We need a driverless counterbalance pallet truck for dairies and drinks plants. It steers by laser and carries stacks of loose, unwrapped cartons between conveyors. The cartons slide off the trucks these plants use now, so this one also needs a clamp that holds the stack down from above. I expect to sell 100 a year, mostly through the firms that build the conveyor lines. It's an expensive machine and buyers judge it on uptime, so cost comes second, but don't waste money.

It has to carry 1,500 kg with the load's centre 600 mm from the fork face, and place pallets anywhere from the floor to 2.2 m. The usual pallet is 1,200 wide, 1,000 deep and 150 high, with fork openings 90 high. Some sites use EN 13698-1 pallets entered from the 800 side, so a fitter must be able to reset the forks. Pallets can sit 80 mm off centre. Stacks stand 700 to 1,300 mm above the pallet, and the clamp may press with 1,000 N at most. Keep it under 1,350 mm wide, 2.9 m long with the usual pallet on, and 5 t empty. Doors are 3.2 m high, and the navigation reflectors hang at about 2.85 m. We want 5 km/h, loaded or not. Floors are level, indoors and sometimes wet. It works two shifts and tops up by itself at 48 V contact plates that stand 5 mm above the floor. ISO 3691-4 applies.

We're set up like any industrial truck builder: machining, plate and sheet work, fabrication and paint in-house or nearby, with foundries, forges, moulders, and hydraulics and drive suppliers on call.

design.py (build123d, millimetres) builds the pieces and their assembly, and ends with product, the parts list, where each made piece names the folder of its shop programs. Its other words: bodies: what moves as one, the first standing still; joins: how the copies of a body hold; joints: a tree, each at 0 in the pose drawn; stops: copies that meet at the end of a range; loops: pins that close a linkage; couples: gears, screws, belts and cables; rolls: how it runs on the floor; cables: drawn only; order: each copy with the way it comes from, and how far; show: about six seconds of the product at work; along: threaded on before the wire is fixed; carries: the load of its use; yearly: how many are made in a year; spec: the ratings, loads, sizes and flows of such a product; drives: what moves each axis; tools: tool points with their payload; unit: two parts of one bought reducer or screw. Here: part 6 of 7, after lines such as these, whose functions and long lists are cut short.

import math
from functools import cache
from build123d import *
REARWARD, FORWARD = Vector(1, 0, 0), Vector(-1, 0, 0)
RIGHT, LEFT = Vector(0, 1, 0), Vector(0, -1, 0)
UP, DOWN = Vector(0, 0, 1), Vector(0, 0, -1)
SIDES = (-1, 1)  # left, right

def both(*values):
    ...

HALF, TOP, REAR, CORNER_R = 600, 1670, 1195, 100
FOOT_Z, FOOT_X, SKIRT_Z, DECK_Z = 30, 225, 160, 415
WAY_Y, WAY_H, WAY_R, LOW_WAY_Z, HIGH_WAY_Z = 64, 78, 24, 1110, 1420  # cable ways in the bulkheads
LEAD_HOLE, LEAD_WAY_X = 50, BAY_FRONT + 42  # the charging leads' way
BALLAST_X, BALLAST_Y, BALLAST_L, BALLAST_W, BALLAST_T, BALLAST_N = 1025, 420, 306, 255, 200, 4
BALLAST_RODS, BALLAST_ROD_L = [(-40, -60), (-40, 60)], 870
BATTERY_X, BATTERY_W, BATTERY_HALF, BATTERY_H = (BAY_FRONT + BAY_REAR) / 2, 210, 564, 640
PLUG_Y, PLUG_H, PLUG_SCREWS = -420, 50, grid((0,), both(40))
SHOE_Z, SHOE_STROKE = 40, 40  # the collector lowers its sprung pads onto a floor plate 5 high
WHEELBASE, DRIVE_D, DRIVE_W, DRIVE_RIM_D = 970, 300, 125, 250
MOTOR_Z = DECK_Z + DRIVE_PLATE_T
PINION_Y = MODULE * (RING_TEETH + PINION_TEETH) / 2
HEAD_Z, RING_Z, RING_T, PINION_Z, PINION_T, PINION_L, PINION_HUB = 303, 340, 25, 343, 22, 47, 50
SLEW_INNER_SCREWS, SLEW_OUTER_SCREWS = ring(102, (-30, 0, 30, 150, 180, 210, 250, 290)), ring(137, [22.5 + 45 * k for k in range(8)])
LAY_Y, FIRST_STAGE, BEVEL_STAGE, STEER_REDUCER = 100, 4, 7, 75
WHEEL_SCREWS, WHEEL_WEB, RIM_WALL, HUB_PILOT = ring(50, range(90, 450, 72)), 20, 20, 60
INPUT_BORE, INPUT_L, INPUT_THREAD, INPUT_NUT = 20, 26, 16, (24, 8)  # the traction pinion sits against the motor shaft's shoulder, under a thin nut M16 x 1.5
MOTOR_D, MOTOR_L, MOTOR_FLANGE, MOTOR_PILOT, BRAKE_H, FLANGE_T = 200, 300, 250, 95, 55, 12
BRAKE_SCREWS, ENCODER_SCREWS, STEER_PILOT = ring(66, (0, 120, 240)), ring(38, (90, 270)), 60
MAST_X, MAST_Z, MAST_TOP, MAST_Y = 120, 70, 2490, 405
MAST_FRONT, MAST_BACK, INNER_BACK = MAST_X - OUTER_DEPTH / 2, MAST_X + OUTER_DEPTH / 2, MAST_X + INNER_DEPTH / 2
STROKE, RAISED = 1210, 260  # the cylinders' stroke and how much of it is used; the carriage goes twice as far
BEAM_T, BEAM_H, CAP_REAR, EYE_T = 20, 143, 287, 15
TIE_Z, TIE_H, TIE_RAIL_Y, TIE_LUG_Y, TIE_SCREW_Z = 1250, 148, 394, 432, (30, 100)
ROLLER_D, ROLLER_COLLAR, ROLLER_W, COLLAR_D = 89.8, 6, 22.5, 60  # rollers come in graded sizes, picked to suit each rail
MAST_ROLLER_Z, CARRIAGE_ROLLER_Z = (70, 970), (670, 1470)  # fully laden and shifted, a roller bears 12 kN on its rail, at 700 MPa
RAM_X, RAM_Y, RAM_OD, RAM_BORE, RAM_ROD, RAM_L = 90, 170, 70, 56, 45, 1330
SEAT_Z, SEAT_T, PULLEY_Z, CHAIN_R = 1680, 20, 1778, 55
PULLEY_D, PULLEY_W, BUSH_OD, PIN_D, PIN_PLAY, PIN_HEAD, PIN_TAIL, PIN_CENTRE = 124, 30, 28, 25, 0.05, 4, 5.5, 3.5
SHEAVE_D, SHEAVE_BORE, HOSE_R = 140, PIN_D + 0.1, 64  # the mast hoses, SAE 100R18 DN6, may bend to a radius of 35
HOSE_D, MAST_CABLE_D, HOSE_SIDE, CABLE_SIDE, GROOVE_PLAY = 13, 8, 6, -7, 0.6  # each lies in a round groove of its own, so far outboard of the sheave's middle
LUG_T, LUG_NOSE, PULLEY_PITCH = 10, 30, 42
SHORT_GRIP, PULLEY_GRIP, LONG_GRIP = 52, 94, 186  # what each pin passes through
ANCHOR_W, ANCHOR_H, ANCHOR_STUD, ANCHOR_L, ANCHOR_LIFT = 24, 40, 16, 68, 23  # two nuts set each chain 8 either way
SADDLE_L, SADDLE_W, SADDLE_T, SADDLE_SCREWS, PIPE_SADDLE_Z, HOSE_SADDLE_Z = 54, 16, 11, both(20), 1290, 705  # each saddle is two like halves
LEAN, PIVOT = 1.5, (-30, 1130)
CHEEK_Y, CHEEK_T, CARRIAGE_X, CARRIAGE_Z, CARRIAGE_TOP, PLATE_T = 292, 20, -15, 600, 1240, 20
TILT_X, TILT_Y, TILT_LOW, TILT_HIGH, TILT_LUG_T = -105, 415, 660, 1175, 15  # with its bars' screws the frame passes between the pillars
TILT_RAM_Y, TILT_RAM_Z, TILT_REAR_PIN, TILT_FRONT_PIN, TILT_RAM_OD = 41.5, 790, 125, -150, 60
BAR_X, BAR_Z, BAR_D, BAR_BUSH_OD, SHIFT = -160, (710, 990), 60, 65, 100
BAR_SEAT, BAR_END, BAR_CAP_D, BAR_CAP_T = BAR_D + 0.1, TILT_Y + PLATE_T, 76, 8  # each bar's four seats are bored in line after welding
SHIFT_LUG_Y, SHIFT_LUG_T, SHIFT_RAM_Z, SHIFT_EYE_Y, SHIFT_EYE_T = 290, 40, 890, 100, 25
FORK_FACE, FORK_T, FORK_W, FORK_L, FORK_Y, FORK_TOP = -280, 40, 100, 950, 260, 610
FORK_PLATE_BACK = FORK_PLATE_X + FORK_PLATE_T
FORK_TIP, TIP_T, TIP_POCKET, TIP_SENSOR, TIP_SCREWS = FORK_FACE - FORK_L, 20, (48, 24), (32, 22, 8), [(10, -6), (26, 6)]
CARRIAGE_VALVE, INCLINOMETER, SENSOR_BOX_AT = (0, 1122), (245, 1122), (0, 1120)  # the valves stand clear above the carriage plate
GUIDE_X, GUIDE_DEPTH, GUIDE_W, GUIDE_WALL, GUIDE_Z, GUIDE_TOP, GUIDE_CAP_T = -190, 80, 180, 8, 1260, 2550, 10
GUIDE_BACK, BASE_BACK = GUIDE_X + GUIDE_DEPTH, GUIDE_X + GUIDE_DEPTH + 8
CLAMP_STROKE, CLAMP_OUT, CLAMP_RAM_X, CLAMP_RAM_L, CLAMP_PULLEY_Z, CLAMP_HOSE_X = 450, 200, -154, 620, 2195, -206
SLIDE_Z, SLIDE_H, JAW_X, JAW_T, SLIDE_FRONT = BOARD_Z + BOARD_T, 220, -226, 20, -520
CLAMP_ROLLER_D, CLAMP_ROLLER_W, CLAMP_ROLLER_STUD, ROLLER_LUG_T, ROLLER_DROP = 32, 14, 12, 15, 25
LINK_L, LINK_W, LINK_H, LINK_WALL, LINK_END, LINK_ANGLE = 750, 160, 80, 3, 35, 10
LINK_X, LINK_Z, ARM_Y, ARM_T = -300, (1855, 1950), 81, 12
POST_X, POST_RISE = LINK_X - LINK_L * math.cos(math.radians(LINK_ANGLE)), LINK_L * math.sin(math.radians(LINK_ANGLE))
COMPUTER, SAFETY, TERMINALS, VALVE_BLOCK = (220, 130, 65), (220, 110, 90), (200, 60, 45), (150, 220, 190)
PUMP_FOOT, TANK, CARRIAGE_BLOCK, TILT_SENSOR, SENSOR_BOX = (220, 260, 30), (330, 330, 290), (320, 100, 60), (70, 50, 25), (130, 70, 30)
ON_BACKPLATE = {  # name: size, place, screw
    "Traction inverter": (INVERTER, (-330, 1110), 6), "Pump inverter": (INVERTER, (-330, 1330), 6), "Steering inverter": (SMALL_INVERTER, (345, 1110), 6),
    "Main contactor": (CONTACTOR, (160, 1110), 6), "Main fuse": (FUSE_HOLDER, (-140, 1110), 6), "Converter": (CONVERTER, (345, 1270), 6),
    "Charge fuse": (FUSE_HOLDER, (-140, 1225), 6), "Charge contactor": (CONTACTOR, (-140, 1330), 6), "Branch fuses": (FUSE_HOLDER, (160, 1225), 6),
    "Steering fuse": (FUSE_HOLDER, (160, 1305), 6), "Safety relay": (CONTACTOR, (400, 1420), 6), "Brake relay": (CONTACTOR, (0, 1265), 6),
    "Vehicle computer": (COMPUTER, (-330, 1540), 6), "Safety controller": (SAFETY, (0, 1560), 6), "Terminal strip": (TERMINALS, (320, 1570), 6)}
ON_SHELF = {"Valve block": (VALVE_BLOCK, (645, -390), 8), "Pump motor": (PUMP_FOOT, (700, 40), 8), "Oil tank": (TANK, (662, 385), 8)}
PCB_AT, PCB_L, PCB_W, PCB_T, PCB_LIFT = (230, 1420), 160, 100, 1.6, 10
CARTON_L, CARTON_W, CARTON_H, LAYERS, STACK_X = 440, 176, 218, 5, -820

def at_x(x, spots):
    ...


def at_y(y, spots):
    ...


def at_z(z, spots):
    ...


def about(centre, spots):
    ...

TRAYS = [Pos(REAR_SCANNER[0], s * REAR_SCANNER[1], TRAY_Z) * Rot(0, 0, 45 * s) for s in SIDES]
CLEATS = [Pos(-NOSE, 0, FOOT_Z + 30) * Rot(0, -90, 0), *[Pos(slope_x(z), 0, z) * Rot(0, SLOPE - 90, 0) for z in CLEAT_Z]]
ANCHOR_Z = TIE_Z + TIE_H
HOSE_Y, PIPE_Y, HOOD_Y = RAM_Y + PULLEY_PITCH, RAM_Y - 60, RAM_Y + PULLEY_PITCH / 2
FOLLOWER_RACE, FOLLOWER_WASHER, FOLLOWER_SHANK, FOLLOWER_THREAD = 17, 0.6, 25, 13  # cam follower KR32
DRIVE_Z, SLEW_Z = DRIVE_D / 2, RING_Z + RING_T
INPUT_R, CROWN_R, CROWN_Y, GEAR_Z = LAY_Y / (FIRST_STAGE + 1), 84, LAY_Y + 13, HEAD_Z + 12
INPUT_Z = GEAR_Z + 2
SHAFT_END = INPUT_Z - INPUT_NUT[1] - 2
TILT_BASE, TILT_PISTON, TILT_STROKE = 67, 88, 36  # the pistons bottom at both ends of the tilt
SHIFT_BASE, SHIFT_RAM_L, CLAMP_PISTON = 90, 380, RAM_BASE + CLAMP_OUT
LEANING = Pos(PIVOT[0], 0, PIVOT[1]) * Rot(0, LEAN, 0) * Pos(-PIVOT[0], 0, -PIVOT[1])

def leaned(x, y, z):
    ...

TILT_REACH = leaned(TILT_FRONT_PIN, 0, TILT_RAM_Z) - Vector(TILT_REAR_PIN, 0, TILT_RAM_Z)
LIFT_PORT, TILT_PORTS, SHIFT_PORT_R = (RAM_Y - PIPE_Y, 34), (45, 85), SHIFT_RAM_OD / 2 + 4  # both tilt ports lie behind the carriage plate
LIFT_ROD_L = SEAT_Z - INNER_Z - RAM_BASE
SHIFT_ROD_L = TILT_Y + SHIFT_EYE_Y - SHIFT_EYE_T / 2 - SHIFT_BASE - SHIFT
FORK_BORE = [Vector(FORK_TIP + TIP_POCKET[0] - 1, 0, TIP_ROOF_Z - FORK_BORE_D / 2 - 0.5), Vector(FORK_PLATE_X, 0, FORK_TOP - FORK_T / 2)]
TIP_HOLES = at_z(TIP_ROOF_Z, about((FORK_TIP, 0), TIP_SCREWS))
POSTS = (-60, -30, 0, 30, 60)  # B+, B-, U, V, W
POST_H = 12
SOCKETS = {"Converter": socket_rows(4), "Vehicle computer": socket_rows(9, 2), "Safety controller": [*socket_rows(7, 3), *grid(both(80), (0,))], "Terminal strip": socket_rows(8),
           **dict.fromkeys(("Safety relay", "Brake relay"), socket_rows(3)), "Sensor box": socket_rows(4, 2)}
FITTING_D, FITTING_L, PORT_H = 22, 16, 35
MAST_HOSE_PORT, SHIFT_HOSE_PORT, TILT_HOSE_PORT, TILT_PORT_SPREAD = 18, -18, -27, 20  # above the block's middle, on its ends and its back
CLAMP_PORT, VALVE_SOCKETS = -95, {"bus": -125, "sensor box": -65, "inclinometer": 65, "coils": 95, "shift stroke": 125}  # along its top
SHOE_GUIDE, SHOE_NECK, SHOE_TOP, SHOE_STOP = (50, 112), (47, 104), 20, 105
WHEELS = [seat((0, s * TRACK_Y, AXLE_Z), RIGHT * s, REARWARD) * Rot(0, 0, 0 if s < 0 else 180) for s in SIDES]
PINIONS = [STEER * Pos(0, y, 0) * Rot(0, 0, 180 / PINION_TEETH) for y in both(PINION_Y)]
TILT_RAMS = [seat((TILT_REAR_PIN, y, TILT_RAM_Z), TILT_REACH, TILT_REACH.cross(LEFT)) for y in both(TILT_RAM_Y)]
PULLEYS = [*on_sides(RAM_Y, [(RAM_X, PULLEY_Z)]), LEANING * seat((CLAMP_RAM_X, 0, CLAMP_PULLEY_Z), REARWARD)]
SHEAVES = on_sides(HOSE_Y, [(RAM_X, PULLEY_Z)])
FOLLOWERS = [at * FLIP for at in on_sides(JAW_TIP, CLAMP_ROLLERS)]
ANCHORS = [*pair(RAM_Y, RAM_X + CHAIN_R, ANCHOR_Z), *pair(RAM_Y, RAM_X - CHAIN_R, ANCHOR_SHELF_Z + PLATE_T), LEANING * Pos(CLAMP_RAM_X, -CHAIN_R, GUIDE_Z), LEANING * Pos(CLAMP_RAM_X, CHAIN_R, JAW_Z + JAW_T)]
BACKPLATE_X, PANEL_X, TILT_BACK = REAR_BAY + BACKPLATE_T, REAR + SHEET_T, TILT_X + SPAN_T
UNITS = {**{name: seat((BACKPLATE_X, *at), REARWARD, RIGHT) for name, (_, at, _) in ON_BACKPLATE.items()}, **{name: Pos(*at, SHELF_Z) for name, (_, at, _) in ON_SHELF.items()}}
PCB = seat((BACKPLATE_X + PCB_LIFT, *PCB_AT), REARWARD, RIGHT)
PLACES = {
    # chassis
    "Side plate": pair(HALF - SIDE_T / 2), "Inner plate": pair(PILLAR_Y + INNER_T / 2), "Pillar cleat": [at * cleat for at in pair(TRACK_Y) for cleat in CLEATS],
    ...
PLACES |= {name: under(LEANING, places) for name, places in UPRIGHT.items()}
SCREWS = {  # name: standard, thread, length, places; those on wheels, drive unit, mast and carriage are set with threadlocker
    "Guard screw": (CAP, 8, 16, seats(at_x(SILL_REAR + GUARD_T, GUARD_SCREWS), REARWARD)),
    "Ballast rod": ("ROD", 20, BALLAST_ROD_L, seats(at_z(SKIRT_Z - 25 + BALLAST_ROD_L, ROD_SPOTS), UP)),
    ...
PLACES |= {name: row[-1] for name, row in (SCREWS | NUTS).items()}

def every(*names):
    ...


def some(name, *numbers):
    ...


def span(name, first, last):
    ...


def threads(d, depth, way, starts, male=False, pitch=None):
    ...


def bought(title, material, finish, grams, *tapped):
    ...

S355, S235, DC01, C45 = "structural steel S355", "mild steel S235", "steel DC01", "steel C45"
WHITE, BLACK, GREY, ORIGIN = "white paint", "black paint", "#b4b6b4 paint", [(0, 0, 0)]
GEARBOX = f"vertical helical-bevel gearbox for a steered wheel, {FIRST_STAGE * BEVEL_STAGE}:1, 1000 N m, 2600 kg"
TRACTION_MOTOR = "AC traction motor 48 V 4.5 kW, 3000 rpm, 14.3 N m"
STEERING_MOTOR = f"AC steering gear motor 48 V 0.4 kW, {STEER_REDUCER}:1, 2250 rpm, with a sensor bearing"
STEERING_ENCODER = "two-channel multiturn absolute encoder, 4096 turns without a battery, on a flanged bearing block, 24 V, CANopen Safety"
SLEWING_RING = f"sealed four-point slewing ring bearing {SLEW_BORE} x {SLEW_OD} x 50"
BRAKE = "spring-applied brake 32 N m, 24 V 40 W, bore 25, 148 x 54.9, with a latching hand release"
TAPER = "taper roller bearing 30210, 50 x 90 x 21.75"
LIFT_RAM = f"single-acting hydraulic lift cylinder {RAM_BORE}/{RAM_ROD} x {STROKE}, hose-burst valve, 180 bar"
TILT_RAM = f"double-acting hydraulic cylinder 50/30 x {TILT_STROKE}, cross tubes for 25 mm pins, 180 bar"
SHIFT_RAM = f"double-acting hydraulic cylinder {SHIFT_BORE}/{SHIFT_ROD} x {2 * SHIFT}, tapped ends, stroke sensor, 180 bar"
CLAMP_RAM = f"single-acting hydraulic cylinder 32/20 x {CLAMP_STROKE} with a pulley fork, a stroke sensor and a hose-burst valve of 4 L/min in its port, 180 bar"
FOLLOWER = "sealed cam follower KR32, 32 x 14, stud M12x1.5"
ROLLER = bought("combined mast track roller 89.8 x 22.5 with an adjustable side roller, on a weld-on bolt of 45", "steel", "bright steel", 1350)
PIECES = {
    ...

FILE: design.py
    "Bearing shim": bought("shim ring DIN 988 50 x 62 x 1", "spring steel", "bright steel", 8),
    "Drive tyre": bought(f"cast-on antistatic polyurethane tread {DRIVE_D} x {DRIVE_W}, 93 Shore A", "polyurethane", "#8d5a48 plastic", 3350),
    "Taper cup": bought(TAPER, "bearing steel 100Cr6", "ground steel", 178), "Taper cone": bought(TAPER, "bearing steel 100Cr6", "ground steel", 362), "Wheel seal": bought("shaft seal DIN 3760 A 70 x 90 x 10", "rubber NBR", "black rubber", 35),
    "Slewing inner ring": bought(SLEWING_RING, "steel", "bright steel", 7700), "Slewing outer ring": bought(SLEWING_RING, "steel", "bright steel", 8400, threads(10, 22, DOWN, at_z(DECK_Z - SLEW_Z, SLEW_OUTER_SCREWS))),
    "Gearbox housing": bought(GEARBOX, "cast iron", "#33363a paint", 28000, threads(10, 27, DOWN, at_z(RING_Z, SLEW_INNER_SCREWS))), "Gearbox input": bought(GEARBOX, "steel", "bright steel", 185),
    "Gearbox layshaft": bought(GEARBOX, "steel", "bright steel", 3800), "Gearbox output": bought(GEARBOX, "steel", "bright steel", 7400, threads(12, 19, UP, at_z(WHEEL_WEB, WHEEL_SCREWS))),
    "Traction stator": bought(TRACTION_MOTOR, "steel", "#33363a paint", 30000, threads(6, 16, DOWN, at_z(MOTOR_L, BRAKE_SCREWS))),
    "Traction rotor": bought(TRACTION_MOTOR, "steel", "bright steel", 14000, threads(INPUT_THREAD, INPUT_Z + 2 - SHAFT_END, UP, [(0, 0, SHAFT_END - MOTOR_Z)], True, 1.5)),
    "Brake body": bought(BRAKE, "steel", "zinc steel", 4200, threads(4, 12, DOWN, at_z(BRAKE_H, ENCODER_SCREWS))), "Brake disc": bought(BRAKE, "steel", "dark grey plastic", 500),
    "Brake release": bought(BRAKE, "steel", "zinc steel", 330),
    "Motor encoder": bought("hollow-shaft safety encoder 24 V, two independent incremental outputs, PL d", "aluminium", "aluminium", 220),
    "Steering motor": bought(STEERING_MOTOR, "steel", "#33363a paint", 11000), "Steering motor shaft": bought(STEERING_MOTOR, "steel", "bright steel", 600),
    "Steering encoder": bought(STEERING_ENCODER, "aluminium", "aluminium", 1300), "Steering encoder shaft": bought(STEERING_ENCODER, "steel", "bright steel", 600),
    "Key": bought("parallel key DIN6885 A 8 x 7 x 32, steel C45", C45, "bright steel", 13.3), "Mast roller": ROLLER, "Carriage roller": ROLLER,
    "Lift barrel": bought(LIFT_RAM, "steel", BLACK, 15500, threads(12, 26, UP, ORIGIN)), "Lift rod": bought(LIFT_RAM, "steel", "chrome", 16500, threads(12, 26, DOWN, [(0, 0, LIFT_ROD_L)])),
    "Tilt barrel": bought(TILT_RAM, "steel", BLACK, 2800), "Tilt rod": bought(TILT_RAM, "steel", "chrome", 1900),
    "Shift barrel": bought(SHIFT_RAM, "steel", BLACK, 4400, threads(12, 26, UP, ORIGIN)), "Shift rod": bought(SHIFT_RAM, "steel", "chrome", 2000, threads(12, 26, DOWN, [(0, 0, SHIFT_ROD_L)])),
    "Clamp barrel": bought(CLAMP_RAM, "steel", BLACK, 2800, threads(12, 26, UP, ORIGIN)), "Clamp rod": bought(CLAMP_RAM, "steel", "chrome", 2400, threads(6, 9.4, DOWN, [((LUG_T - SHORT_GRIP) / 2, 0, CLAMP_PULLEY_Z - GUIDE_Z - CLAMP_PISTON + 22)])),
    "Clamp roller stud": bought(FOLLOWER, "bearing steel 100Cr6", "ground steel", 50, threads(CLAMP_ROLLER_STUD, FOLLOWER_THREAD, UP, [(0, 0, -FOLLOWER_SHANK)], True, 1.5)),
    "Clamp roller": bought(FOLLOWER, "bearing steel 100Cr6", "ground steel", 60),
    "Pulley bush": bought("wrapped plain bush 25 x 28 x 30, PTFE lined", "bronze", "bronze", 28), "Tilt bush": bought("wrapped plain bush 25 x 28 x 20, PTFE lined", "bronze", "bronze", 19),
    "Shift bush": bought("wrapped plain bush 60 x 65 x 40, PTFE lined", "bronze", "bronze", 145),
    "Circlip": bought("shaft circlip DIN 471 25 x 1.2, groove 23.9 x 1.3", "spring steel", "blackened spring steel", 1.8),
    "Chain anchor": bought("leaf chain anchor bolt M16 for LH1044", "steel", "zinc steel", 250, threads(ANCHOR_STUD, ANCHOR_L, DOWN, ORIGIN, True)),
    "Height encoder": bought("two-channel draw-wire encoder 3 m, 24 V, CANopen Safety", "aluminium", "#4aa8e8 paint", 350),
    "Proximity switch": bought("inductive proximity switch M18x1, flush, 5 mm, 24 V", "brass", "nickel", 45, threads(18, 36, UP, ORIGIN, True)),
    "Load sensor": bought("photoelectric sensor M18x1 with background suppression, set to 50 mm, 24 V", "brass", "nickel", 45, threads(18, 36, UP, ORIGIN, True)),
    "Fork tip sensor": bought("flat photoelectric sensor 32 x 22 x 8 with background suppression, 300 mm, 24 V", "zinc", "black plastic", 20),
    "Top switch": bought("inductive limit switch 120 x 40 x 26, side face, 5 mm, 24 V", "PBT", "black plastic", 160),
    "Switch nut": bought("lock nut M18x1, 24 across flats", "brass", "nickel", 8, threads(18, 4, UP, ORIGIN)),
    "Fork": bought(f"forged fork ISO 2328 class 2 A, {FORK_W} x {FORK_T} x {FORK_L}, with a bolt hole in its shank, a sensor pocket in its tip and a cable bore", "steel", BLACK, 41000, threads(3, 6, UP, TIP_HOLES)),
    "Pallet": bought("plastic pallet 1200 x 1000 x 150", "HDPE", "#0d55c8 plastic", 16000) | {"prop": True},
    "Carton layer": bought("layer of 13 cartons of milk", "card", "#3f9a35 paint", 140000) | {"prop": True},
}

BODIES = {
    "chassis": [],
    **{f"{side} load wheel": [f"Load wheel centre-{k}", f"Load tyre-{k}", *some("Taper cup", 2 * k - 1, 2 * k), *some("Wheel seal", 2 * k - 1, 2 * k)] for k, side in ((1, "left"), (2, "right"))},
    "steering head": every("Ring gear", "Slewing inner ring", "Slewing inner screw", "Gearbox housing"),
    "charging shoe": every("Charging shoe"),
    "drive wheel": every("Gearbox output", "Drive wheel rim", "Drive tyre", "Wheel screw"),
    "layshaft": every("Gearbox layshaft"),
    "traction rotor": every("Traction rotor", "Gearbox input", "Pinion key", "Pinion nut", "Brake disc", "Motor key"),
    "motor pinion": ["Steering motor shaft-1", "Key-1", "Steering pinion-1", "Set screw-1"],
    "encoder pinion": ["Steering encoder shaft-1", "Key-2", "Steering pinion-2", "Set screw-2"],
    "inner mast": [*every("Inner rail", "Inner foot beam", "Inner beam", "Inner top beam", "Ram seat", "Pulley lug", "Mast roller", "Lift rod", "Lift rod screw", "Pulley pin",
                          "Pulley hood", "Hood screw", "Carriage stop", "Carriage stop screw"), *some("Circlip", 1, 2)],
    **{f"pulley {k}": [f"Pulley-{k}", f"Pulley bush-{k}"] for k in (1, 2, 3)}, **{f"pulley {k + 3}": [f"Hose sheave-{k}"] for k in (1, 2)},
    "carriage": [*every("Carriage cheek", "Carriage plate", "Anchor shelf", "Wire arm", "Ram rear lug", "Tilt boss", "Tilt bush", "Carriage roller"), *some("Chain anchor", 3, 4), *some("Anchor nut", 3, 4, 9, 10),
                 *span("Saddle", 5, 8), *span("Saddle screw", 5, 8), "Long pin-1", "Circlip-6"],
    **{f"tilt {part} {k}": [f"Tilt {part}-{k}"] for k in (1, 2) for part in ("barrel", "rod")},
    "tilt frame": [*every("Tilt plate", "Tilt cheek", "Ram front lug", "Tilt lug", "Bar support", "Carriage valves", "Tilt sensor", "Tilt frame screw", "Shift bar", "Bar cap", "Bar screw", "Shift barrel", "Shift barrel screw"),
                   *some("Short pin", 1, 2), "Long pin-2", *some("Circlip", 3, 4, 7)],
    "shifter": [*every("Fork plate", "Hook lip", "Shift lug", "Shift bush", "Shift eye", "Shift rod", "Shift rod screw", "Fork", "Fork screw", "Guide base", "Guide rib", "Guide column", "Guide rail", "Guide strip",
                       "Guide strip screw", "Guide cap", "Guide cap screw", "Chain tray", "Clamp barrel", "Clamp barrel screw", "Guide screw", "Top switch", "Top switch screw", "Sensor box", "Sensor box screw", "Fork tip sensor", "Tip sensor screw"),
                "Load sensor-1", "Switch nut-1", "Chain anchor-5", *some("Anchor nut", 5, 11), *every("Loop saddle"), *some("Saddle screw", 13, 14)],
    "clamp ram": ["Clamp rod-1", "Short pin-3", "Circlip-5", "Set screw-3"],
    "clamp slide": [*every("Lower jaw", "Upper jaw", "Roller lug", "Clamp roller stud", "Roller nut", "Slide cheek", "Link stop"), "Chain anchor-6", *some("Anchor nut", 6, 12), "Proximity switch-1", "Switch nut-2",
                    *some("Long pin", 3, 4), *some("Circlip", 8, 9)],
    **{f"clamp roller {k + 1}": [copy] for k, copy in enumerate(every("Clamp roller"))},
    "lower link": ["Clamp link-1", *some("Link plug", 1, 2)],
    "upper link": ["Clamp link-2", *some("Link plug", 3, 4)],
    "pad": [*every("Post cheek", "Post face", "Post foot", "Pad board", "Pad foam", "Pad nose", "Pad beam", "Nut bar", "Beam end", "Beam end screw", "Pad washer", "Pad screw", "Nose screw"), *some("Long pin", 5, 6), *some("Circlip", 10, 11)],
    "load": every("Pallet", "Carton layer"),
}


def joined(how, these, those):
    return [[a, b, how] for a in these for b in those]


def paired(how, these, those):
    return [[a, b, how] for a, b in zip(these, those, strict=True)]


def twice(names):
    return [name for name in names for _ in range(2)]


# Welds are MAG fillets; those of the hook lips, the bosses and the sling blocks' tops lie in bevels and are ground flush. The pad's beam is TIG welded.
JOINS = [
    *joined("weld", every("Side plate"), every("Floor plate", "Deck", "Front bulkhead", "Rear bulkhead", "Shelf")), *joined("weld", every("Front bulkhead"), every("Floor plate", "Deck", "Shelf", "Inner plate")),
    *joined("weld", every("Rear bulkhead"), every("Deck", "Shelf")), *joined("weld", every("Deck web"), every("Floor plate", "Deck")), *joined("weld", every("Mast sill"), every("Inner plate")),
    *joined("weld", every("Floor plate"), every("Notch cheek", "Skirt", "Left sill", "Right sill")), *paired("weld", every("Skirt"), every("Side plate")), *joined("weld", every("Notch lintel"), every("Deck")),
    *paired("weld", every("Mast lug"), every("Inner plate")), *paired("weld", every("Scanner tray", "Sill block"), every("Tray flange", "Left sill", "Right sill")),
    *paired("weld", every("Axle boss", "Cap boss", "Tilt boss"), every("Side plate", "Inner plate", "Carriage cheek")), *paired("weld", every("Cover pin"), twice(every("Left rear cover", "Right rear cover"))),
    *[join for k in (1, 2) for join in joined("weld", span("Pillar cleat", len(CLEATS) * (k - 1) + 1, len(CLEATS) * k), [f"Side plate-{k}", f"Inner plate-{k}"])],
    *paired("weld", every("Roof ledge"), every("Side plate")), *joined("weld", every("Gear guard"), every("Drive plate")), *joined("weld", every("Mast foot"), ["Outer beam-1"]),
    *paired("weld", every("Pinion guard"), every("Deck web")), ["Window tab-1", "Side plate-1", "weld"],
    *paired("weld", every("Sling block"), 2 * every("Side plate")), *paired("weld", every("Sling block"), [*every("Inner plate"), *twice(every("Rear bulkhead"))]),
    *paired("weld", every("Mast roller", "Carriage roller"), twice(every("Inner rail", "Carriage cheek"))),
    ["Panel frame-1", "Roof-1", "weld"], *joined("weld", every("Pole"), every("Pole base", "Housing lid", "Head plate")),
    *joined("weld", every("Left outer rail", "Right outer rail"), every("Outer beam", "Mast cap")), *paired("weld", every("Mast foot", "Lifting eye"), 2 * every("Left outer rail", "Right outer rail")),
    *joined("weld", every("Mast tie"), every("Anchor bracket")), *joined("weld", every("Inner rail"), every("Inner beam", "Inner top beam", "Inner foot beam")), *joined("weld", ["Inner beam-1"], every("Ram seat", "Pulley lug")),
    *paired("weld", some("Pulley lug", 1, 2, 4, 5), twice(every("Ram seat"))),
    *joined("weld", every("Carriage plate"), every("Carriage cheek", "Anchor shelf", "Ram rear lug")), ["Wire arm-1", "Carriage cheek-1", "weld"], *joined("weld", every("Tilt plate"), every("Tilt cheek", "Ram front lug", "Tilt lug", "Bar support")),
    *joined("weld", every("Fork plate"), every("Hook lip", "Shift lug", "Shift eye", "Guide base", "Guide rib")), *joined("weld", every("Guide base"), every("Guide rib", "Guide column", "Chain tray")),
    *joined("weld", every("Guide column"), every("Guide rail", "Chain tray")), *joined("weld", every("Slide cheek"), every("Lower jaw", "Upper jaw", "Link stop")), *joined("weld", every("Post cheek"), every("Post face", "Post foot")),
    *paired("weld", every("Roller lug"), 2 * every("Lower jaw", "Upper jaw")), *joined("weld", every("Pad beam"), every("Nut bar", "Beam end")),
    *paired("glue", every("Load tyre", "Drive tyre"), every("Load wheel centre", "Drive wheel rim")),  # the wheel maker casts each tread onto its primed centre
    *joined("press", every("Dowel"), every("Drive plate")), *joined("press", every("Sling plug"), every("Roof")), *paired("press", every("Way liner", "Lead grommet"), ["Front bulkhead-1", *twice(every("Rear bulkhead")), *every("Floor plate", "Deck")]),
    *paired("press", every("Taper cup", "Wheel seal"), 2 * twice(every("Load wheel centre"))),
    *paired("press", every("Pulley bush", "Tilt bush"), every("Pulley", "Tilt boss")), *paired("press", every("Shift bush"), twice(every("Shift lug"))),
    *joined("press", every("Traction rotor"), every("Gearbox input", "Brake disc")), *paired("snap", every("Cover grip"), twice(every("Left rear cover", "Right rear cover"))),
    *paired("press", every("Link plug", "Station bush", "Cable bush"), [*twice(every("Clamp link")), *every("Stop station base"), *3 * every("Pole"), *2 * every("Head plate")]),
    *paired("press", [*every("Pulley pin"), *some("Short pin", 1, 2), *every("Long pin")], [*some("Pulley lug", 1, 4), *some("Tilt lug", 2, 4), "Ram rear lug-1", "Ram front lug-1", *twice(["Slide cheek-1", "Post cheek-1"])]),
    *paired("snap", every("Circlip"), every("Pulley pin", "Short pin", "Long pin")),
    ["Pad foam-1", "Pad board-1", "glue"], ["Pad foam-2", "Pad foam-1", "glue"], ["Battery-1", "Deck-1", "rests"], *paired("rests", every("Carton layer"), ["Pallet-1", *span("Carton layer", 1, LAYERS - 1)]),
]

MAST_UP, MAST_ACROSS, TILT_RANGE = Plane(LEANING).z_dir, Plane(LEANING).x_dir, [-2 - LEAN, 4 - LEAN]
MAST_RANGE, CLAMP_RAM_RANGE, UNCLAMPED, UNLOADED = [-RAISED, STROKE - RAISED], [-CLAMP_OUT, CLAMP_STROKE - CLAMP_OUT], {"clamp": 400}, {"load": 1100}
CARRIAGE_RANGE = [MAST_RANGE[0], MAST_TOP - CARRIAGE_ROLLER_Z[1] - ROLLER_D / 2]  # its stops lie 25 beyond full lift, more than the chains can be set


def hinge(name, on, moves, at, axis, **more):
    return {"name": name, "type": "hinge", "on": on, "moves": moves, "at": list(at), "axis": list(axis), **more}


def slide(name, on, moves, at, axis, limits, **more):
    return {"name": name, "type": "slide", "on": on, "moves": moves, "at": list(at), "axis": list(axis), "range": limits, **more}


JOINTS = [
    hinge("left load wheel", "chassis", "left load wheel", WHEELS[0].position, RIGHT), hinge("right load wheel", "chassis", "right load wheel", WHEELS[1].position, RIGHT),
    hinge("steering", "chassis", "steering head", (WHEELBASE, 0, SLEW_Z + 25), UP, range=[-90, 90]),
    hinge("traction", "steering head", "drive wheel", (WHEELBASE, 0, DRIVE_Z), RIGHT),
    hinge("layshaft", "steering head", "layshaft", (WHEELBASE, LAY_Y, GEAR_Z - 30), UP),
    hinge("traction rotor", "chassis", "traction rotor", (WHEELBASE, 0, MOTOR_Z + 150), UP),
    hinge("motor pinion", "chassis", "motor pinion", (WHEELBASE, -PINION_Y, MOTOR_Z), UP), hinge("encoder pinion", "chassis", "encoder pinion", (WHEELBASE, PINION_Y, MOTOR_Z), UP),
    slide("collector", "chassis", "charging shoe", (BATTERY_X, 0, SKIRT_Z - SHOE_STOP), DOWN, [0, SHOE_STROKE]),
    slide("mast", "chassis", "inner mast", (MAST_X, 0, TIE_Z), UP, MAST_RANGE),
    slide("carriage", "inner mast", "carriage", (MAST_X, 0, CARRIAGE_ROLLER_Z[0]), UP, CARRIAGE_RANGE),
    *[hinge(f"pulley {k}", "inner mast", f"pulley {k}", at.position, RIGHT) for k, at in zip((1, 2, 4, 5), [*PULLEYS[:2], *SHEAVES])],
    hinge("tilt", "carriage", "tilt frame", (PIVOT[0], 0, PIVOT[1]), RIGHT, range=TILT_RANGE),
    *[hinge(f"tilt barrel {k + 1}", "carriage", f"tilt barrel {k + 1}", at.position, RIGHT, range=[-2, 2]) for k, at in enumerate(TILT_RAMS)],
    *[slide(f"tilt rod {k + 1}", f"tilt barrel {k + 1}", f"tilt rod {k + 1}", (at * Pos(0, 0, TILT_PISTON)).position, TILT_REACH.normalized(), [TILT_BASE - TILT_PISTON, TILT_BASE + TILT_STROKE - TILT_PISTON]) for k, at in enumerate(TILT_RAMS)],
    slide("side shift", "tilt frame", "shifter", leaned(BAR_X, 0, BAR_Z[1]), RIGHT, [-SHIFT, SHIFT]),
    slide("clamp ram", "shifter", "clamp ram", leaned(CLAMP_RAM_X, 0, GUIDE_Z + CLAMP_RAM_L), MAST_UP, CLAMP_RAM_RANGE),
    hinge("pulley 3", "clamp ram", "pulley 3", PULLEYS[2].position, MAST_ACROSS),
    slide("clamp", "shifter", "clamp slide", leaned(GUIDE_X, 0, SLIDE_Z + SLIDE_H / 2), MAST_UP, [2 * end for end in CLAMP_RAM_RANGE], after=UNLOADED),
    *[hinge(f"clamp roller {k + 1}", "clamp slide", f"clamp roller {k + 1}", at.position, RIGHT) for k, at in enumerate(PLACES["Clamp roller"])],
    hinge("pad float", "clamp slide", "lower link", leaned(LINK_X, 0, LINK_Z[0]), RIGHT, range=[-LINK_ANGLE, 0], holds_by="load", after=UNCLAMPED),
    hinge("upper link", "clamp slide", "upper link", leaned(LINK_X, 0, LINK_Z[1]), RIGHT, range=[-LINK_ANGLE, 0]),
    hinge("pad", "lower link", "pad", leaned(POST_X, 0, LINK_Z[0] + POST_RISE), RIGHT, range=[0, LINK_ANGLE]),
    slide("load", "shifter", "load", leaned(FORK_FACE, 0, FORK_TOP), -MAST_ACROSS, [0, UNLOADED["load"]], comes_out=True, lifts_off=True, after=UNCLAMPED),
]


def put(names, way=UP, travel=100):
    return {"put": [names] if isinstance(names, str) else names, "from": list(way), "travel": travel}


def in_turn(names, way=UP, travel=100):
    return [put(name, way, travel) for name in names]


def place_of(copy):
    name, _, number = copy.rpartition("-")
    return PLACES[name][int(number) - 1]


def along_z(names, travel=None):
    """Each copy comes along its own axis, as a screw, nut or pin does; those that come the same way share a step."""
    steps = {}
    for copy in names:
        way, name = Plane(place_of(copy)).z_dir, copy.rpartition("-")[0]
        steps.setdefault((name, *(round(v, 3) for v in way)), put([], way, travel or (SCREWS[name][2] + 5 if name in SCREWS else 30)))["put"].append(copy)
    return list(steps.values())


def fitted(*names, travel=None):
    return along_z(every(*names), travel)


def singly(*names, travel=None):
    return [step for copy in every(*names) for step in along_z([copy], travel)]


def inward(names, travel=100):
    return [put(name, RIGHT * s, travel) for name, s in zip(names, SIDES, strict=True)]


def group(name, *steps):
    return {"group": name, "steps": list(steps)}


def pinned(pin, clip, grip):
    return [*along_z([pin], grip + PIN_TAIL + 2), put(clip, -Plane(place_of(pin)).z_dir, 8)]


def cast_on(tread):
    return put(tread, Plane(place_of(tread)).z_dir, 130)  # it is poured round its centre, not slid on


def anchored(*numbers):
    """Each anchor comes with its upper nut on, and takes the other from below."""
    return [step for k in numbers for step in (group(f"anchor {k}", put(f"Chain anchor-{k}"), *along_z([f"Anchor nut-{k + len(ANCHORS)}"], ANCHOR_L)),
                                               put(f"@anchor {k}", Plane(ANCHORS[k - 1]).z_dir, 50), *along_z([f"Anchor nut-{k}"]))]


def saddled(name, first, last, screws_before=0):
    """Lower halves, upper halves and screws. These stay loose until the lines are laid in and drawn taut, with 100 N over the mast."""
    way, halves = Plane(place_of(f"{name}-{first}")).z_dir, span(name, first, last)
    return [put(halves[::2], way, 30), put(halves[1::2], way, 30), *along_z(span("Saddle screw", screws_before + first, screws_before + last))]


def load_wheel(k):
    way = RIGHT * SIDES[k - 1]
    faces = [step for n, w in ((2 * k - 1, way), (2 * k, -way)) for step in (put([f"Taper cup-{n}", f"Taper cone-{n}"], w, 60), put(f"Wheel seal-{n}", w, 30))]
    return [group(f"load wheel {k}", put(f"Load wheel centre-{k}"), cast_on(f"Load tyre-{k}"), *faces[:2], *in_turn([f"Bearing shim-{k}", f"Bearing spacer-{k}"], -way, 70), *faces[2:]),
            put(f"@load wheel {k}", (DOWN + REARWARD * 0.15).normalized(), 300), put(f"Load axle-{k}", way, 150), put(f"Axle cap-{k}", -way, 50)]


def pulley(k):
    return group(f"pulley {k}", put(f"Pulley-{k}"), *along_z([f"Pulley bush-{k}"], 40))


def scanner(k, screws, *tray):
    """Each floor scanner is screwed to its tray on the bench."""
    return group(f"scanner {k}", *tray, put([f"Floor scanner-{k}", f"Floor scanner hood-{k}"]), *along_z(screws))


def hung(side, *pins):
    return [group(f"{side} cover", put(f"{side} rear cover-1"), *along_z(some("Cover pin", *pins))), {"put": [f"@{side} cover"], "path": [[0, 0, 1.4], [300, 0, 0]]}]


ORDER = [
    # the chassis is welded, then painted
    put("Floor plate-1"), put(every("Deck web")), put(every("Notch cheek", "Pinion guard")), put("Deck-1"), put("Front bulkhead-1", FORWARD), put("Rear bulkhead-1"), put("Shelf-1", UP, 500), put("Notch lintel-1", REARWARD),
    put(every("Inner plate"), FORWARD), *inward(every("Cap boss")), put("Mast sill-1", DOWN), put(every("Mast lug"), FORWARD, 150), put(every("Pillar cleat"), FORWARD), *inward(every("Side plate")), *inward(every("Axle boss")),
    put(every("Sling block")), put("Window tab-1", DOWN), put(every("Skirt"), REARWARD), put(every("Roof ledge")), put(every("Left sill", "Right sill"), DOWN), put(every("Sill block"), DOWN), *fitted("Way liner", "Lead grommet", "Blanking screw"),
    *[{"put": some("Ballast slab", 2 * k + 1, 2 * k + 2), "path": [[0, 0, 300], [400, 0, 0]]} for k in range(BALLAST_N)], put(every("Ballast rod"), UP, BALLAST_ROD_L), *fitted("Ballast nut"),
    *load_wheel(1), *load_wheel(2), *fitted("Axle cap screw", "Axle screw"),
    group("drive plate", put("Drive plate-1"), put(every("Gear guard"), DOWN), put(every("Steering motor", "Steering motor shaft"), UP, 130), put(every("Steering encoder", "Steering encoder shaft"), UP, 130), *fitted("Steering screw"),
          put(every("Key"), Plane(PINIONS[0]).x_dir, 10), put(every("Steering pinion"), DOWN, 60), *along_z(some("Set screw", 1, 2))),
    group("traction motor", put(every("Traction stator", "Traction rotor")), *fitted("Motor key", "Pinion key", travel=10), put("Gearbox input-1", DOWN, 50), *fitted("Pinion nut"),
          put(every("Brake body", "Brake release", "Brake disc")), *fitted("Brake screw"), put("Motor encoder-1"), *fitted("Encoder screw")),
    group("drive wheel", put("Drive wheel rim-1"), cast_on("Drive tyre-1")),
    group("drive unit", put(every("Gearbox housing", "Gearbox layshaft", "Gearbox output")), put("Ring gear-1"), put(every("Slewing inner ring", "Slewing outer ring")), *fitted("Slewing inner screw"),
          put("@drive plate"), *fitted("Dowel", "Slewing outer screw"), put("@traction motor", UP, 150), *fitted("Motor screw"), put("@drive wheel", LEFT, 150), *fitted("Wheel screw")),
    {"put": ["@drive unit"], "path": [[0, 0, 500], [500, 0, 0]]}, *singly("Drive plate screw"),
    put("Wheel guard-1", REARWARD), *fitted("Guard screw"), put(every("Charging contacts", "Charging shoe"), DOWN), *fitted("Contact screw"),
    group("backplate", put("Backplate-1"), put(every(*ON_BACKPLATE), REARWARD), *fitted("Module screw", "Standoff"), put("Valve board-1", REARWARD), *fitted("Board screw")),
    put("@backplate", REARWARD, 350), *fitted("Backplate screw"),
    group("power unit", put("Pump motor-1"), put("Gear pump-1", LEFT), *fitted("Pump screw")), put("@power unit", LEFT, 850),
    group("valve block", put("Valve block-1"), put(every("Valve plug")), *fitted("Valve plug screw", "Pressure sensor")), put("@valve block", LEFT, 400), put("Oil tank-1", RIGHT, 400), *fitted("Shelf screw"),
    put(every("Left pillar strip", "Right pillar strip"), FORWARD, 40), *fitted("Strip screw"),
    # the mast is built lying flat
    group("inner mast", put("Inner beam-1"), put(every("Ram seat"), FORWARD), put(every("Pulley lug")), put(every("Inner top beam", "Inner foot beam")), *inward(every("Inner rail")), *fitted("Mast roller")),
    group("mast tie", put("Mast tie-1"), put(every("Anchor bracket"), FORWARD), *anchored(1, 2), *saddled("Saddle", 1, 4), *saddled("Pipe saddle", 1, 4, 8)),
    group("tilt frame", put("Tilt plate-1"), *inward(every("Tilt cheek")), put(every("Ram front lug", "Bar support"), FORWARD), put(every("Tilt lug"), REARWARD), put(every("Carriage valves", "Tilt sensor"), REARWARD), *fitted("Tilt frame screw")),
    pulley(3), group("clamp cylinder", put(every("Clamp barrel", "Clamp rod")), put("@pulley 3", MAST_UP), *pinned("Short pin-3", "Circlip-5", SHORT_GRIP), *along_z(["Set screw-3"])),
    group("clamp slide", put("Slide cheek-1"), put("Link stop-1", RIGHT), put("Slide cheek-2", RIGHT), put(every("Lower jaw", "Upper jaw"), MAST_ACROSS), put(every("Roller lug"), -MAST_UP, 50),
          *[put([f"Clamp roller stud-{k + 1}", f"Clamp roller-{k + 1}"], Plane(at).z_dir, 30) for k, at in enumerate(FOLLOWERS)], *fitted("Roller nut"), *anchored(6), *along_z(["Proximity switch-1", "Switch nut-2"])),
    group("shifter", put("Fork plate-1"), put(every("Hook lip"), -MAST_ACROSS), put(every("Shift lug", "Shift eye", "Guide rib"), MAST_ACROSS), put("Guide base-1", MAST_UP), put("Guide column-1", MAST_UP),
          put(every("Guide rail"), -MAST_ACROSS), put("Chain tray-1", LEFT), *fitted("Shift bush", travel=50), put(some("Guide strip", 1, 3), -MAST_ACROSS, 30), *[{"put": [strip], "path": [list(MAST_ACROSS * 10), list(MAST_UP * 1250)]} for strip in some("Guide strip", 2, 4)],
          *singly("Guide strip screw"), put("Load sensor-1", -MAST_ACROSS, 50), *along_z(["Switch nut-1"]), *fitted("Sensor box", "Sensor box screw", "Top switch", "Top switch screw", "Guide screw"), *saddled("Loop saddle", 1, 2, 12),
          *anchored(5), put("@clamp slide", MAST_UP, 900), put("@clamp cylinder", MAST_UP, 1350), *fitted("Clamp barrel screw"), put("Guide cap-1", MAST_UP), *fitted("Guide cap screw"),
          put(every("Shift barrel", "Shift rod"), LEFT, 560), *fitted("Shift rod screw")),
    group("carriage", put("Carriage plate-1"), *inward(every("Carriage cheek")), *inward(every("Tilt boss")), put(every("Anchor shelf", "Ram rear lug"), REARWARD), put("Wire arm-1", LEFT), *fitted("Tilt bush", "Carriage roller"),
          *anchored(3, 4), *saddled("Saddle", 5, 8), *[put([f"Tilt barrel-{k}", f"Tilt rod-{k}"], REARWARD, 360) for k in (1, 2)], *pinned("Long pin-1", "Circlip-6", LONG_GRIP),
          put("@tilt frame", FORWARD, 150), *pinned("Short pin-1", "Circlip-3", SHORT_GRIP), *pinned("Short pin-2", "Circlip-4", SHORT_GRIP), *pinned("Long pin-2", "Circlip-7", LONG_GRIP),
          put("@shifter", -MAST_ACROSS, 150), put(every("Shift bar"), LEFT, 2 * BAR_END), *fitted("Bar cap", "Bar screw", "Shift barrel screw"), *inward(every("Fork"), 260), *fitted("Fork screw"),
          put(every("Fork tip sensor"), -MAST_UP, 30), *fitted("Tip sensor screw")),
    pulley(1), pulley(2),
    group("mast", put(every("Left outer rail", "Right outer rail")), put(every("Mast foot"), DOWN), put(every("Outer beam"), REARWARD), put("Mast cap-1"), *inward(every("Lifting eye")),
          put("@inner mast", UP, 2250), *[put([f"Lift barrel-{k}", f"Lift rod-{k}"], FORWARD) for k in (1, 2)], *fitted("Barrel screw", "Lift rod screw"), put("@mast tie", REARWARD, 120), *fitted("Tie screw"),
          put("@carriage", UP, 1950), put(every("Carriage stop")), *fitted("Carriage stop screw"),
          *in_turn(["@pulley 1", "@pulley 2", *every("Hose sheave")], UP, 150), *pinned("Pulley pin-1", "Circlip-1", PULLEY_GRIP), *pinned("Pulley pin-2", "Circlip-2", PULLEY_GRIP), put(every("Pulley hood")), *fitted("Hood screw"),
          put("Encoder shield-1", FORWARD, 10), put("Height encoder-1", LEFT), *fitted("Shield screw"),
          *inward(every("Stop station base")), *fitted("Station bush"), *fitted("Station screw"), *[put([f"Stop station {part}-{k}" for part in ("lid", "collar", "head")], RIGHT * SIDES[k - 1]) for k in (1, 2)]),
    put("@mast", UP, 1700), *[{"put": [screw], "path": [[0, 0, 260], [-500, 0, 0]]} for screw in every("Mast foot screw")], *fitted("Mast lug screw"),
    *[step for k, way in enumerate((Plane(at).x_dir for at in TRAYS), 1)
      for step in (scanner(k, some("Scanner screw", 2 * k - 1, 2 * k), put(f"Tray flange-{k}"), put(f"Scanner tray-{k}", way)), put(f"@scanner {k}", way, 150))],
    scanner(3, every("Front scanner screw"), put("Front scanner tray-1")), {"put": ["@scanner 3"], "path": [[0, 0, 10], [-200, 0, 0]]}, *fitted("Tray screw", "Jack screw"),
    # pole, roof, battery and covers
    group("pole", put("Pole base-1"), put("Pole-1"), put("Housing lid-1", UP, 750), put("Head plate-1"), *fitted("Cable bush"), put(every("Navigation scanner", "Navigation window")),
          *[put([f"Obstacle scanner-{k}", f"Obstacle scanner hood-{k}"], RIGHT * SIDES[k - 1]) for k in (1, 2)], *singly("Head screw"), put(every("Spot lamp", "Spot lens"), DOWN), *fitted("Spot screw"), put("Radio-1", FORWARD), *fitted("Radio screw")),
    group("pole housing", put("Pole housing-1"), put("Pendant-1", LEFT), *fitted("Pendant screw")),
    group("roof", put("Roof-1"), put("Panel frame-1", DOWN), put("@pole"), *fitted("Pole screw"), put("@pole housing", REARWARD, 300), *fitted("Housing screw"),
          *[put([f"{name}-{k}" for name in ("Lamp base", "Green lamp", "Amber lamp", "Red lamp", "Lamp sounder")]) for k in (1, 2)], *fitted("Lamp nut")),
    put("@roof", UP, 320), *fitted("Roof screw", "Sling plug"),

    group("battery", put("Battery-1"), *inward(every("Battery cooler")), put("Battery plug-1"), *fitted("Cooler screw", "Plug screw")),
    *fitted("Buffer pad", "Battery buffer"), put("@battery", LEFT, 1200), *in_turn(every("Battery keeper"), UP, 80), *fitted("Keeper screw"),
    group("control panel", put("Control panel-1"), put(every("Stop legend"), REARWARD), put(every("Stop button body", "Stop button head"), REARWARD), put(every("Stop button nut"), FORWARD), put(every("Stop button contacts"), FORWARD),
          put(every("Key switch", "Reset button", "Mode selector", "Panel socket", "Panel meter", "Sounder"), REARWARD),
          *fitted("Panel nut", travel=50), put(every("Display", "Display glass"), REARWARD), *fitted("Display screw")),
    put("@control panel", REARWARD), *fitted("Panel screw"), *hung("Left", 1, 2), *hung("Right", 3, 4), *fitted("Cover screw", "Cover grip", "Skirt screw"),
    *inward(every("Low hatch")), put("Upper hatch-1", RIGHT), put("Filter hatch-1"), *inward(every("Vent grille")), *fitted("Hatch screw", "Vent screw"),
    # the clamp's pad
    group("pad beam", put("Pad beam-1"), put("Nut bar-1", RIGHT, 2 * HALF), *inward(every("Beam end")), *fitted("Beam end screw")),
    group("pad", put("Post foot-1"), put(every("Post cheek"), MAST_UP), put("Post face-1", -MAST_ACROSS), put("Pad board-1", -MAST_UP), put("Pad nose-1", -MAST_ACROSS), put("@pad beam", MAST_UP, 150),
          *fitted("Pad washer", "Pad screw", "Nose screw"), *in_turn(every("Pad foam"), -MAST_UP)),
    *[step for k in (1, 2) for step in (group(f"link {k}", put(f"Clamp link-{k}"), *along_z(some("Link plug", 2 * k - 1, 2 * k))), put(f"@link {k}", MAST_UP, 250),
                                           *pinned(f"Long pin-{k + 2}", f"Circlip-{k + 7}", LONG_GRIP))],
    put("@pad", -MAST_ACROSS, 1100), *pinned("Long pin-5", "Circlip-10", LONG_GRIP), *pinned("Long pin-6", "Circlip-11", LONG_GRIP),
    group("load", put("Pallet-1"), *in_turn(every("Carton layer"), MAST_UP)), put("@load", -MAST_ACROSS, 1100),
]


def run(body, *points):
    return [(body, p) for p in points]


def leaning(body, *points):
    return [(body, (*leaned(*p[:3]), *p[3:])) for p in points]


def cable(d, finish, *runs):
    """Straight from point to point; a corner is bent to three diameters, or to the radius that follows its place."""
    stations = [station for stretch in runs for station in stretch]
    spots = [Vector(*p[:3]) for _, p in stations]
    ways = [(b - a).normalized() for a, b in zip(spots, spots[1:])]
    through = [(stations[0][0], spots[0], ways[0])]
    for (body, p), here, before, after in zip(stations[1:], spots[1:], ways, ways[1:]):
        leg = (p[3] if len(p) > 3 else 3 * d) * math.tan(math.radians(before.get_angle(after)) / 2)
        through += [(body, here - before * leg, before), (body, here + after * leg, after)]
    through.append((stations[-1][0], spots[-1], ways[-1]))
    kept = [b for a, b in zip([None, *through], through) if a is None or (b[1] - a[1]).length > 0.5]
    return {"d": d, "finish": finish, "through": [[body, [round(v, 2) for v in at], [round(v, 4) for v in way]] for body, at, way in kept]}


def fixed(d, finish, *points):
    return cable(d, finish, run("chassis", *points))


def terminal(name, u, v=0, rise=POST_H):
    return tuple((UNITS[name] * Pos(u, v, ON_BACKPLATE[name][0][2] + rise)).position)


def post(name, k):
    return terminal(name, POSTS[k], -30)


def socket(name, k):
    return terminal(name, *SOCKETS[name][k])


def board_plug(at):
    return tuple((PCB * Pos(*at, PCB_T)).position)


def out_to(lane, end):
    """From a terminal behind the backplate straight out to the plane x = lane."""
    return [end, (lane, *end[1:])]


def into(lane, end):
    return out_to(lane, end)[::-1]


def link(d, finish, lane, start, end):
    """Between two terminals in the rear bay: across, then up or down."""
    square = min(abs(start[1] - end[1]), abs(start[2] - end[2])) >= 6 * d
    return fixed(d, finish, *out_to(lane, start), *[(lane, end[1], start[2])] * square, *into(lane, end))


def from_mast(lane, y, z, end):
    """From the room behind the mast through both bulkheads to a terminal."""
    return [(WAY_FRONT, y, z), (lane, y, z), *into(lane, end)]


RED, DARK, ORANGE, SIGNAL, HOSE, CHAIN = "red rubber", "black rubber", "orange rubber", "grey rubber", "#1c1c1c rubber", "blackened steel"
CPU, SAFE, BLOCK, RELAY, BRAKE_RELAY = "Vehicle computer", "Safety controller", "Terminal strip", "Safety relay", "Brake relay"
INVERTERS = ("Traction inverter", "Pump inverter", "Steering inverter")
WAY_FRONT, PLUG_Z, CROSSING_Z = 380, DECK_Z + BATTERY_H + PLUG_H / 2, ANCHOR_Z + SADDLE_T
FUSED, SWITCHED = terminal("Main fuse", -22), terminal("Main contactor", 22)
PIPE_X, LOOP_X, CHAIN_END = MAST_BACK + BEAM_T + SADDLE_T, BASE_BACK + SADDLE_T, ANCHOR_LIFT + ANCHOR_H
VALVE_X, VALVE_Z, CABLE_X = TILT_BACK + PORT_H, CARRIAGE_VALVE[1], TILT_BACK + 15
VALVE_END, VALVE_TOP = CARRIAGE_BLOCK[0] / 2 - 19 + FITTING_L, VALVE_Z + CARRIAGE_BLOCK[1] / 2 + FITTING_L
MAST_HOSE_Y, MAST_CABLE_Y, BOX_X = HOSE_Y + HOSE_SIDE, HOSE_Y + CABLE_SIDE, FORK_PLATE_BACK + SENSOR_BOX[2] + POST_H
BLOCK_FRONT, BLOCK_BACK = (ON_SHELF["Valve block"][1][0] + x for x in both(VALVE_BLOCK[0] / 2 - 19))
GAUGE_AT, ENCODER_TOP = tuple(PLACES["Pressure sensor"][0].position)[1:], MOTOR_Z + MOTOR_L + BRAKE_H + 36


def over_mast(y, r):
    """Up behind the lift cylinders, over a pulley of the inner mast, and down to the carriage."""
    return run("inner mast", (RAM_X + r, y, PULLEY_Z + r, r), (RAM_X - r, y, PULLEY_Z + r, r))


def to_carriage(y):
    return [*run("chassis", (290, y, CROSSING_Z), (RAM_X + HOSE_R, y, CROSSING_Z)), *over_mast(y, HOSE_R),
            *run("carriage", (RAM_X - HOSE_R, y, HOSE_SADDLE_Z), (RAM_X - HOSE_R, y, CARRIAGE_Z - 10), (CABLE_X, y, CARRIAGE_Z - 10))]


def mast_hose(side, *start):
    y, z = side * MAST_HOSE_Y, VALVE_Z + MAST_HOSE_PORT
    return cable(HOSE_D, HOSE, run("chassis", *start, (WAY_FRONT, side * 48, 1418), (WAY_FRONT, y, CROSSING_Z)), to_carriage(y),
                 leaning("tilt frame", (VALVE_X, y, TILT_LOW + 40), (VALVE_X, y, z), (VALVE_X, side * VALVE_END, z)))


def valve_socket(name, z):
    """From a socket on top of the carriage valves straight up to z."""
    return [(VALVE_X, VALVE_SOCKETS[name], VALVE_TOP), (VALVE_X, VALVE_SOCKETS[name], z)]


def mast_cable(side, lane, start, name):
    y = side * MAST_CABLE_Y
    return cable(MAST_CABLE_D, DARK, run("chassis", *from_mast(lane, side * 30, 1436, start)[::-1], (340, side * 30, 1436), (340, y, CROSSING_Z)), to_carriage(y),
                 leaning("tilt frame", (CABLE_X, y, TILT_LOW + 40), (CABLE_X, y, 1235), *valve_socket(name, 1235)[::-1]))


def tilt_hose(k, y, port, spread):
    end, z = (TILT_RAMS[k] * Pos(TILT_RAM_OD / 2 + 8, 0, port)).position, VALVE_Z + TILT_HOSE_PORT
    return cable(9, HOSE, leaning("tilt frame", (TILT_BACK + CARRIAGE_BLOCK[2] + FITTING_L, y + spread, z), (end.X, y + spread, z)), run(f"tilt barrel {k + 1}", (end.X, y, end.Z + 50), tuple(end)))


def shift_hose(side, port, *across):
    z = VALVE_Z + SHIFT_HOSE_PORT
    return cable(8, HOSE, leaning("tilt frame", *at_x(VALVE_X, [(side * VALVE_END, z), (side * 185, z), *across, (port, SHIFT_RAM_Z)]), (BAR_X + SHIFT_PORT_R, port, SHIFT_RAM_Z)))


def arch(start, end, top):
    """From the top of the carriage valves over to the side shifter's saddle: 750 or more long, between ends that are never 300 apart."""
    r = math.hypot(LOOP_X - VALVE_X, end - start) / 2
    return [*leaning("tilt frame", (VALVE_X, start, VALVE_TOP), (VALVE_X, start, top, r), (LOOP_X, end, top, r)), *leaning("shifter", (LOOP_X, end, GUIDE_Z))]


def box_socket(k, x):
    """From a socket of the sensor box straight back to x."""
    y, z = about(SENSOR_BOX_AT, SOCKETS["Sensor box"])[k]
    return [(BOX_X, y, z), (x, y, z)]


def tip_lead(k, side):
    """Down behind the fork plate, round the lower hook and through the blade."""
    y, flat, clear, heel = side * FORK_Y, FORK_PLATE_BACK + 4, FORK_PLATE_BACK + 11, FORK_BORE[1].Z
    return cable(4, SIGNAL, leaning("shifter", *box_socket(k, BOX_X + 15), *at_y(side * 30, [(BOX_X + 15, 1065), (flat, 1065), (flat, 1020)]),
                                    *at_y(y, [(flat, 1020), (flat, 700), (clear, 665), (clear, heel), *[(p.X, p.Z) for p in FORK_BORE[::-1]], (FORK_TIP + TIP_SENSOR[0] + 2, FORK_BORE[0].Z)])))


# Rails. 48 V, 250 A fuse: battery plug, main fuse, main contactor, B+ of the traction and pump inverters; B- straight back. All that only this fuse guards is 95 mm2.
#   The computer holds the battery's current under 300 A: it slows the lift while the truck speeds up.
#   Traction motor 4.5 kW: traction inverter 250 A. Pump motor 9 kW: pump inverter 350 A. Steering motor 0.4 kW: steering inverter 50 A, behind the contactor and a 40 A fuse (6 mm2).
#   Branch fuses, ahead of the contactor: 15 A for the converter (2.5 mm2), and 10 A through the key switch to the three inverters' key inputs.
#   From these each precharges its capacitors, and the contactor closes only when all three report it.
#   The collector charges at 125 A through the charge contactor and a 160 A fuse (35 mm2); its pads are dead until the computer has lowered them on a station.
# 24 V, 20 A: the converter, turned on by the key switch, supplies the terminal strip, and that the computer, the safety controller and the safety relay.
#   The safety relay supplies all twelve valve coils of 0.8 A: six on the valve board, and those of the carriage valves by a cable of their own. With no current every valve holds.
#   Brake 40 W: the traction inverter's brake output, through both contacts of the brake relay, which only the safety controller holds in.
#   One output of the motor encoder: traction inverter. Steering motor's sensor bearing: steering inverter.
#   Inclinometer and shift stroke sensor: the CAN node in the carriage valves; likewise, through the sensor box, load sensor, fork tip sensors, clamp stroke sensor, top switch and pad switch.
#   Computer: navigation and obstacle scanners, radio, spot, stack lights, display, sounder, sockets, pendant, collector, and CAN to the inverters, the valve board and the carriage's node.
#   Safety controller: two stop buttons, two stop stations, three floor scanners, the motor encoder's second output, steering and height encoders, pressure sensor, reset and selector.
#   It drops the safety relay and the valve board's enable at once; the brake relay, the contactor and the torque of all three inverters follow at standstill, or if the truck leaves its ramp.
#   At each start the motor pulls against the closed brake, so a hand release that was left latched is found.
# Safe limits, which the safety controller watches and by which the scanners' fields are switched too.
#   Speed: 1.7 m/s empty, 1.6 laden, 0.8 laden and forks first (the drive wheel then grips for 0.7 m/s2 only); 0.3 with the forks above 1000 or shifted aside.
#   Steering: within 5 degrees and 10 degrees a second at any speed; to 15 and 15 up to 1.0 m/s; to 90 and 45 up to 0.4 m/s.
#   Ramps: 0.5 m/s2 straight on, 0.4 in a bend, 0.25 with the forks above 1000 or shifted aside.
#   So the empty truck sees 0.6 m/s2 toward a tipping line that takes 2.2, the drive wheel bears at most 2590 kg, and with 1500 kg on the forks a load wheel at most 2710.
#   Overload: each load is weighed as the mean pressure of a slow 20 mm up and down, in which friction cancels. 1500 kg gives 87.5 bar; over 93.5, which is 1650 kg, the truck only lowers.
#   While it lifts, 1500 kg needs 96 bar, and 100 as it speeds up; there the cut-out is 110 bar.
#   Slack chain: the empty carriage makes 28 bar and the inner mast alone 3, so under 15 bar the forks have landed: lowering stops, and the mast may only rise.
POWER = [
    fixed(18, RED, (BATTERY_X - 20, PLUG_Y + 70, PLUG_Z), (BATTERY_X - 20, -8, PLUG_Z), (780, -8, LOW_WAY_Z), (985, -8, LOW_WAY_Z), *into(985, terminal("Main fuse", 22))),
    fixed(18, DARK, (BATTERY_X + 20, PLUG_Y + 70, PLUG_Z), (BATTERY_X + 20, -35, PLUG_Z), (790, -35, LOW_WAY_Z - 20), (1015, -35, LOW_WAY_Z - 20), *into(1015, post(INVERTERS[0], 1))),
    link(18, RED, 1040, FUSED, terminal("Main contactor", -22)), link(18, RED, 1120, SWITCHED, post(INVERTERS[0], 0)),
    link(18, RED, 1015, post(INVERTERS[0], 0), post(INVERTERS[1], 0)), link(18, DARK, 1035, post(INVERTERS[0], 1), post(INVERTERS[1], 1)),
    link(18, RED, 980, FUSED, terminal("Charge fuse", -22)), link(12, RED, 1000, terminal("Charge fuse", 22), terminal("Charge contactor", 22)),
    link(18, RED, 1020, terminal("Main contactor", -22), terminal("Branch fuses", -22)), link(18, RED, 1040, SWITCHED, terminal("Steering fuse", 22)),
    link(7, RED, 990, terminal("Steering fuse", -22), post(INVERTERS[2], 0)), link(7, DARK, 1140, post(INVERTERS[0], 1), post(INVERTERS[2], 1)),
    link(6, RED, 1010, terminal("Branch fuses", 22), socket("Converter", 0)), link(6, DARK, 978, post(INVERTERS[2], 1), socket("Converter", 1)),
    *[fixed(14, ORANGE, *out_to(1106 - 14 * k, post(INVERTERS[0], 2 + k)), (1106 - 14 * k, 30 - 30 * k, post(INVERTERS[0], 2)[2]), (1106 - 14 * k, 30 - 30 * k, MOTOR_Z + 250)) for k in range(3)],
    *[fixed(14, ORANGE, *out_to(1075 - 16 * k, post(INVERTERS[1], 2 + k)), (1075 - 16 * k, -16 - 16 * k, 1300), (1075 - 16 * k, -16 - 16 * k, 1414), (720 - 20 * k, -16 - 16 * k, 1414), (720 - 20 * k, 60, 1414)) for k in range(3)],
    *[fixed(6, ORANGE, *out_to(970 + 8 * k, post(INVERTERS[2], 2 + k)), (970 + 8 * k, POSTS[2 + k] + 345, 1030), (970 + 8 * k, -PINION_Y, 1030), (970 + 8 * k, -PINION_Y, MOTOR_Z + 310)) for k in range(3)],
    *[fixed(12, colour, (BATTERY_X, y, SKIRT_Z), (BATTERY_X, y, 290), (LEAD_WAY_X, y, 290), (LEAD_WAY_X, y, 1128), (780, y + 24, 1128), (lane, y + 24, 1128), *into(lane, end))
      for colour, y, lane, end in ((RED, -9, 1060, terminal("Charge contactor", -22)), (DARK, 9, 1155, post(INVERTERS[0], 1)))],
]
TRACTION_PLUG, PUMP_PLUG, STEERING_PLUG = ([terminal(name, u, v) for v in (26, 38) for u in (-22, -7, 7, 22)] for name in INVERTERS)
